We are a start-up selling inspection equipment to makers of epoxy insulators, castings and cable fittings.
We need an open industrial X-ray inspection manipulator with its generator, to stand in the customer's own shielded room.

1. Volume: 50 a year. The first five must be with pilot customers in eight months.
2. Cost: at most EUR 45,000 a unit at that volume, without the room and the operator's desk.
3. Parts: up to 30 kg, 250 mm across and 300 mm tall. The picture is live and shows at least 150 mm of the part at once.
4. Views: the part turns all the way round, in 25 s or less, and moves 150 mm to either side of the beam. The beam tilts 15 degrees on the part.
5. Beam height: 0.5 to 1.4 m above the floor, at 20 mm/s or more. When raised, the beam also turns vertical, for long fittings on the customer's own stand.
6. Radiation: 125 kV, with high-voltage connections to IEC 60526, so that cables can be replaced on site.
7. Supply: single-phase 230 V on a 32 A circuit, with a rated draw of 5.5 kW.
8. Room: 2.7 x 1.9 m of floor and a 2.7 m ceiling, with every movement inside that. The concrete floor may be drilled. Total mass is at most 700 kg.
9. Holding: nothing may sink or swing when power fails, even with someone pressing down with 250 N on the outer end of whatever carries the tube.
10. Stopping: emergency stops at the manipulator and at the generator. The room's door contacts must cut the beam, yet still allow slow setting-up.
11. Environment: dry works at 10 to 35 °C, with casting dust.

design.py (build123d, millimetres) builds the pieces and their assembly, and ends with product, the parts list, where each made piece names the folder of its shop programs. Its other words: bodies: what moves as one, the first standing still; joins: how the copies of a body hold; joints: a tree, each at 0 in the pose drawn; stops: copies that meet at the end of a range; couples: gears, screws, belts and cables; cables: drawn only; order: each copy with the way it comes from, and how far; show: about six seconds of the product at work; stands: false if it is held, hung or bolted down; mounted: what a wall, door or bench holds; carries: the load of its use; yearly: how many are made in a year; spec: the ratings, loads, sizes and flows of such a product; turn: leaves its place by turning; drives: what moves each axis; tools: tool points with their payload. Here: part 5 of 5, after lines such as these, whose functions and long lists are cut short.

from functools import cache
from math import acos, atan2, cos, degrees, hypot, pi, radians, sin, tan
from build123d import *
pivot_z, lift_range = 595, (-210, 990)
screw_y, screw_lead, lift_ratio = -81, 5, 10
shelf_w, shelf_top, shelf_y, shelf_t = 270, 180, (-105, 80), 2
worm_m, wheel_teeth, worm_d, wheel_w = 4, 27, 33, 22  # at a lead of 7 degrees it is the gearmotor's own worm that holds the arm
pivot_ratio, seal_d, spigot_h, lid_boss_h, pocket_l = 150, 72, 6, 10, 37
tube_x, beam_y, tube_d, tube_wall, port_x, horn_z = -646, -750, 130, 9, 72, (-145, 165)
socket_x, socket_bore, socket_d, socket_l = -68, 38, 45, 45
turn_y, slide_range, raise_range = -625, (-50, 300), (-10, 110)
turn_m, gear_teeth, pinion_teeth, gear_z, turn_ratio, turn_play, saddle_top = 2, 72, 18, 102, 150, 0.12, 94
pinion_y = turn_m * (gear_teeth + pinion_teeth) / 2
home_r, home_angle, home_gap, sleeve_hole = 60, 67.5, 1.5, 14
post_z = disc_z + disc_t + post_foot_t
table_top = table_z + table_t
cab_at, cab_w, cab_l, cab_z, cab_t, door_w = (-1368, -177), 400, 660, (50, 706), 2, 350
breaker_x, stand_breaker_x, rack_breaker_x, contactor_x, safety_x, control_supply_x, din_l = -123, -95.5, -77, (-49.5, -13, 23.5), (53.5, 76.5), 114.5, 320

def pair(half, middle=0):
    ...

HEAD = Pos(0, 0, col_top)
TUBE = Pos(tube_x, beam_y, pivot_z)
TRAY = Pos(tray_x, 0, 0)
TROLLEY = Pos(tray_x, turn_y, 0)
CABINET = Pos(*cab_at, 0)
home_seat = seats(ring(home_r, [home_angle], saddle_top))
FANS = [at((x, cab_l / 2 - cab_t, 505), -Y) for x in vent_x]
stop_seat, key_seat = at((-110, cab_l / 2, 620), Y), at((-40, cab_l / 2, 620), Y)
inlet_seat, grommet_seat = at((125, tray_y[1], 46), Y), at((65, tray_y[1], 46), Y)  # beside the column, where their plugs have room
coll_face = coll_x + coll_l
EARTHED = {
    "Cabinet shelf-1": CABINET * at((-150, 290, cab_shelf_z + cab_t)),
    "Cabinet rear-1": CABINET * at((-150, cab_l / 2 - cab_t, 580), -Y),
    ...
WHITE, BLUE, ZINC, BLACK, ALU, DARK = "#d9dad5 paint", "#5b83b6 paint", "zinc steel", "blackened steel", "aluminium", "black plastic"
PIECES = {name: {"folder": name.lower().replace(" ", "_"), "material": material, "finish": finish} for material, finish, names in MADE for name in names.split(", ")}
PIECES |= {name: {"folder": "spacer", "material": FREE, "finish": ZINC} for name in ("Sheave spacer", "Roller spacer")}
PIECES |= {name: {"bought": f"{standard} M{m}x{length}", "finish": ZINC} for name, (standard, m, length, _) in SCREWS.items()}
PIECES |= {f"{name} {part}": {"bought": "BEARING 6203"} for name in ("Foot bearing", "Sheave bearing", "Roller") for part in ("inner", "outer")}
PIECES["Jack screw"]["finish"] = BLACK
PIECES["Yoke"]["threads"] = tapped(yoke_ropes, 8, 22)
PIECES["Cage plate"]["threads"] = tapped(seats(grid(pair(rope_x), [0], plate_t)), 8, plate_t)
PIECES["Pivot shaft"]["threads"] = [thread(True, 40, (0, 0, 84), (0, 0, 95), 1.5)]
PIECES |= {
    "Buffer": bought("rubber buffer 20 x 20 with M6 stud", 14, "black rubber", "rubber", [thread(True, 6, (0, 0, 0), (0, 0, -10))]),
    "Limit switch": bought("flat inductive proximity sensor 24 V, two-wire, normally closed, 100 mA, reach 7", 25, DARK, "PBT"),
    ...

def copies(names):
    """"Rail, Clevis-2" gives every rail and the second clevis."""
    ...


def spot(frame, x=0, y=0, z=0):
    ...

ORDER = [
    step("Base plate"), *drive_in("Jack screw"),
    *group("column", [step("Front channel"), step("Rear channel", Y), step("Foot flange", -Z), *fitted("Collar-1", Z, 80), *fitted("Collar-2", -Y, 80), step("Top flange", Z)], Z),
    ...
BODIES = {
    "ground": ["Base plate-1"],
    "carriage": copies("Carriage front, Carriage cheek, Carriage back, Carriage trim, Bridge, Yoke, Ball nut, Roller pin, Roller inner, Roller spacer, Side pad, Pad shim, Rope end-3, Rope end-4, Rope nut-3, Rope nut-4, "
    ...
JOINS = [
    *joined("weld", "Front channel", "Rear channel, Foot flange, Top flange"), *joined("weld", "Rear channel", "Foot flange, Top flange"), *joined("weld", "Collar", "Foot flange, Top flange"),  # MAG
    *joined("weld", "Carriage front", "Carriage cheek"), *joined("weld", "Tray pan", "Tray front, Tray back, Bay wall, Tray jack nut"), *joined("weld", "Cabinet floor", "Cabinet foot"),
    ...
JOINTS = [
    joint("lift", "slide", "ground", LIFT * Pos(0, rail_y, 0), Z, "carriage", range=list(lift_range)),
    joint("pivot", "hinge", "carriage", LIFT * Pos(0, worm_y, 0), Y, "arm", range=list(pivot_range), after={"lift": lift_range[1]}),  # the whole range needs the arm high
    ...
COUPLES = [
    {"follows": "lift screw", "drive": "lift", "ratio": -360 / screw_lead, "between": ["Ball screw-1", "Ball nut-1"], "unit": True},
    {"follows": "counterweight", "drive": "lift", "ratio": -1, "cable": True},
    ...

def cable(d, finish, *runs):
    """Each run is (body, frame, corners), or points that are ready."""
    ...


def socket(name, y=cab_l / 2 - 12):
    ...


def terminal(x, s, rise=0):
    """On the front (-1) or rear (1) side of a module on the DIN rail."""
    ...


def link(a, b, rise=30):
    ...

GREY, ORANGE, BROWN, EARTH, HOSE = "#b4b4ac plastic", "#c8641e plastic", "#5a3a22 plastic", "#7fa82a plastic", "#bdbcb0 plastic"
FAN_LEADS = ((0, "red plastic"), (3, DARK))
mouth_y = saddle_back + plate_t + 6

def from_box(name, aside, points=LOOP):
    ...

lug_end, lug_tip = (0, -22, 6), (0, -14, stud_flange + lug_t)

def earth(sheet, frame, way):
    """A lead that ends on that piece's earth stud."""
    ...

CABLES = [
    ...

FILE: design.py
    cable(3, DARK, ("trolley", TROLLEY, [spot(home_seat[0], z=gear_z - home_gap - saddle_top - 30), spot(home_seat[0], z=-35), (30, 140, 59), (20, 240, 74), (0, 240, 74), (0, pinion_y + 122, 74)])),  # home sensor
    cable(6, ORANGE, ("turntable", TROLLEY, [(0, 0, gear_z + 28), (0, 0, post_z + 20)])),
    cable(10, DARK, ("ground", CABINET, [socket("mains"), socket("mains", 288), (-70, 288, 365), (-70, 288, 480), terminal(breaker_x, 1, 46), terminal(breaker_x, 1)])),
    *[cable(6, BROWN, ("ground", CABINET, link(terminal(a, s), terminal(b, s), rise))) for a, b, s, rise in (
        (breaker_x - 8, contactor_x[0] - 10, -1, 30), (contactor_x[0], contactor_x[1], 1, 30), (contactor_x[1] - 10, stand_breaker_x, -1, 44), (stand_breaker_x + 4, rack_breaker_x, -1, 20),
        (contactor_x[1], contactor_x[2] - 10, -1, 26), (breaker_x + 8, control_supply_x + 16, -1, 72))],
    cable(10, DARK, ("ground", CABINET, [terminal(contactor_x[2], 1), terminal(contactor_x[2], 1, 90), (135, 165, 524), (135, -20, 420), (120, -45, 420)])),  # inverter
    cable(7, DARK, ("ground", CABINET, [terminal(rack_breaker_x, 1), terminal(rack_breaker_x, 1, 85), (-77, 160, 519), (-77, 160, 390), (-77, 135, 390)])),  # 230 V to the card rack
    cable(7, DARK, ("ground", CABINET, [terminal(stand_breaker_x, 1), terminal(stand_breaker_x, 1, 40), (0, 288, 474), socket("stand", 288), socket("stand")])),
    *[cable(4, "red plastic", ("ground", CABINET, link(terminal(control_supply_x - 12, 1), terminal(x + 8, 1), rise))) for x, rise in zip(safety_x, (30, 20))],
    cable(4, "red plastic", ("ground", CABINET, [terminal(control_supply_x + 12, 1), terminal(control_supply_x + 12, 1, 20), (150, 252, 454), (150, 165, 410), (100, 150, 390), (100, 135, 390)])),
    cable(10, ORANGE, ("ground", CABINET, [(-120, -45, 420), (-155, -10, 420), (-160, 288, 420), (-88, 288, 420), (-88, 288, 340), (-110, -130, 340), (-30, -130, 345), (-30, -130, cab_z[0] + 262)])),
    cable(6, GREY, ("ground", CABINET, [(0, 5, 390), (0, -20, 390), (0, -45, 410)])),
    cable(6, GREY, ("ground", CABINET, [(120, 100, 390), (150, 100, 398), (150, 288, 400), (80, 288, 400), socket("control", 288), socket("control")])),
    cable(6, GREY, ("ground", CABINET, [(120, 80, 390), (158, 80, 398), (158, 278, 408), (40, 278, 408), socket("stator", 278), socket("stator")])),
    cable(5, GREY, ("ground", CABINET, [(120, 60, 390), (168, 60, 390), (168, 298, 400), (92, 298, 400), (92, 298, 360), (120, -130, 345), (30, -130, 340), (30, -130, cab_z[0] + 262)])),  # filament and divider
    *[cable(4, GREY, ("ground", CABINET, [spot(seat, z=-45), spot(seat, z=-78), terminal(x, 1, 60), terminal(x, 1)])) for seat, x in zip((stop_seat, key_seat), pair(4, safety_x[0] - 3))],
    *[cable(3, "blue plastic", ("ground", CABINET, link(terminal(safety_x[k // 2] - 5, -1), terminal(x + 12, -1), 50 - 14 * k))) for k, x in enumerate(contactor_x)],
    cable(4, GREY, ("ground", CABINET, [terminal(safety_x[1] + 5, -1), terminal(safety_x[1] + 5, -1, 20), (80, 160, 454), (80, 160, 390), (80, 135, 390)])),  # beam enable
    *[cable(4, "yellow plastic", ("ground", CABINET, [terminal(x, 1), terminal(x, 1, 16), (x, 284, 450), (x, 284, 335), socket("control")])) for x in safety_x],  # the other stop buttons; the door switches
    earth("Cabinet shelf-1", CABINET, [socket("mains"), socket("mains", 295), (-80, 295, 360), (-80, 295, 400), (-120, 262, 400), (-150, 262, 388)]),
    *[earth(sheet, CABINET, [(-150, 276, 384), (-165, 258, 392), *way]) for sheet, way in (
        ("Cabinet rear-1", [(-170, 290, 500), (-150, 315, 545)]), ("Cabinet door-1", [(-175, 200, 440), (-175, -280, 570), (-150, -315, 555)]), ("Cabinet lid-1", [(-175, 240, 600), (-150, 240, 690)]))],
    earth("HV tank-1", CABINET, [(-150, 276, 384), (-135, 276, 394), (-78, 276, 394), (-78, 276, 320), (-110, 228, 270)]),
    earth("Head shelf-1", HEAD, [(-100, 38, shelf_top + 14), (-104, 38, shelf_top + 34), (-121, 38, shelf_top + 24)]),
    earth("Tray back-1", TRAY, [spot(inlet_seat, x=2, z=-24), (127, -206, 46), (158, -206, 52), (160, -175, 62)]),
    cable(4, EARTH, from_box("mains", -10), ("arm", TUBE, [(socket_x + 6, mouth_y, 13), (socket_x + 6, 104, 13), (-22, 104, -4)]), ("arm", EARTHED["Cradle back-1"], [lug_end, lug_tip])),
    *[cable(2, colour, ("ground", CABINET, [(110 + k, 135, 390), (145 + k, 165, 415), (145 + k, 315, 450), spot(FANS[1], 60, -40 + k, 12)])) for k, colour in FAN_LEADS],
    *[cable(2, colour, ("ground", CABINET, [spot(FANS[1], -60, 30 + k, 12), spot(FANS[0], 60, 30 + k, 12)])) for k, colour in FAN_LEADS],
]

product = {
    "name": "U-arm X-ray inspection manipulator",
    "yearly": 50,
    "pieces": PIECES,
    "bodies": BODIES,
    "joins": JOINS,
    "joints": JOINTS,
    "couples": COUPLES,
    "stops": [{"joint": "lift", "at": end, "between": [f"Carriage trim-{k}", f"Buffer-{k}"]} for end, k in zip(lift_range, (1, 3))],
    "drives": [
        {"joint": "lift", "by": ["Lift gearmotor-1", "Lift gearmotor output-1"], "rated": 1600, "peak": 2350, "speed": 3000 / lift_ratio * screw_lead / 60, "brake": True},
        {"joint": "pivot", "by": ["Pivot gearmotor-1", "Pivot gearmotor output-1"], "rated": 175, "peak": 260, "speed": round(3000 * 6 / pivot_ratio / wheel_teeth, 1)},
        {"joint": "slide", "by": ["Actuator housing-1", "Actuator rod-1"], "rated": 500, "peak": 700, "speed": 15},
        {"joint": "turn", "by": ["Turn gearmotor-1", "Turn gearmotor output-1"], "rated": 20, "peak": 35, "speed": 1800 * 6 / turn_ratio * pinion_teeth / gear_teeth},
        {"joint": "raise", "by": ["Post-1", "Post sleeve-1"], "rated": 1000, "peak": 1400, "speed": 10},
    ],
    "tools": [{"on": "Table-1", "at": spot(TROLLEY, z=table_top), "payload_kg": 30}, {"on": "Collimator-1", "at": spot(TUBE, coll_face), "payload_kg": 1}],  # a part; a filter plate
    "cables": CABLES,
    "order": ORDER,
    "show": [
        {"move": {"slide": turn_y - beam_y, "raise": 30}, "seconds": 1},
        {"move": {"turn": 360, "lift": 60}, "seconds": 1.6},
        {"move": {"pivot": -20}, "seconds": 0.7},
        {"move": {"lift": 900, "pivot": 0, "slide": 280, "raise": 100}, "seconds": 1.4},
        {"move": {"pivot": 60}, "seconds": 1.1},
        {"move": {"pivot": 0}, "seconds": 0.9},
        {"move": {"lift": 0, "slide": 0, "raise": 0}, "seconds": 1.3},
    ],
    "carries": [{"on": ["Table-1"], "newtons": 300}],
    "stands": False,
    "mounted": ["Base plate-1", "Tray pan-1", *copies("Cabinet foot")],  # base and tray are levelled and anchored; the cabinet stands on the floor
    "spec": {"grams": 600000, "volts": 230, "watts": 5500, "loads": [{"joint": "pivot", "newton_metres": 300}]},  # the mass is an estimate
}
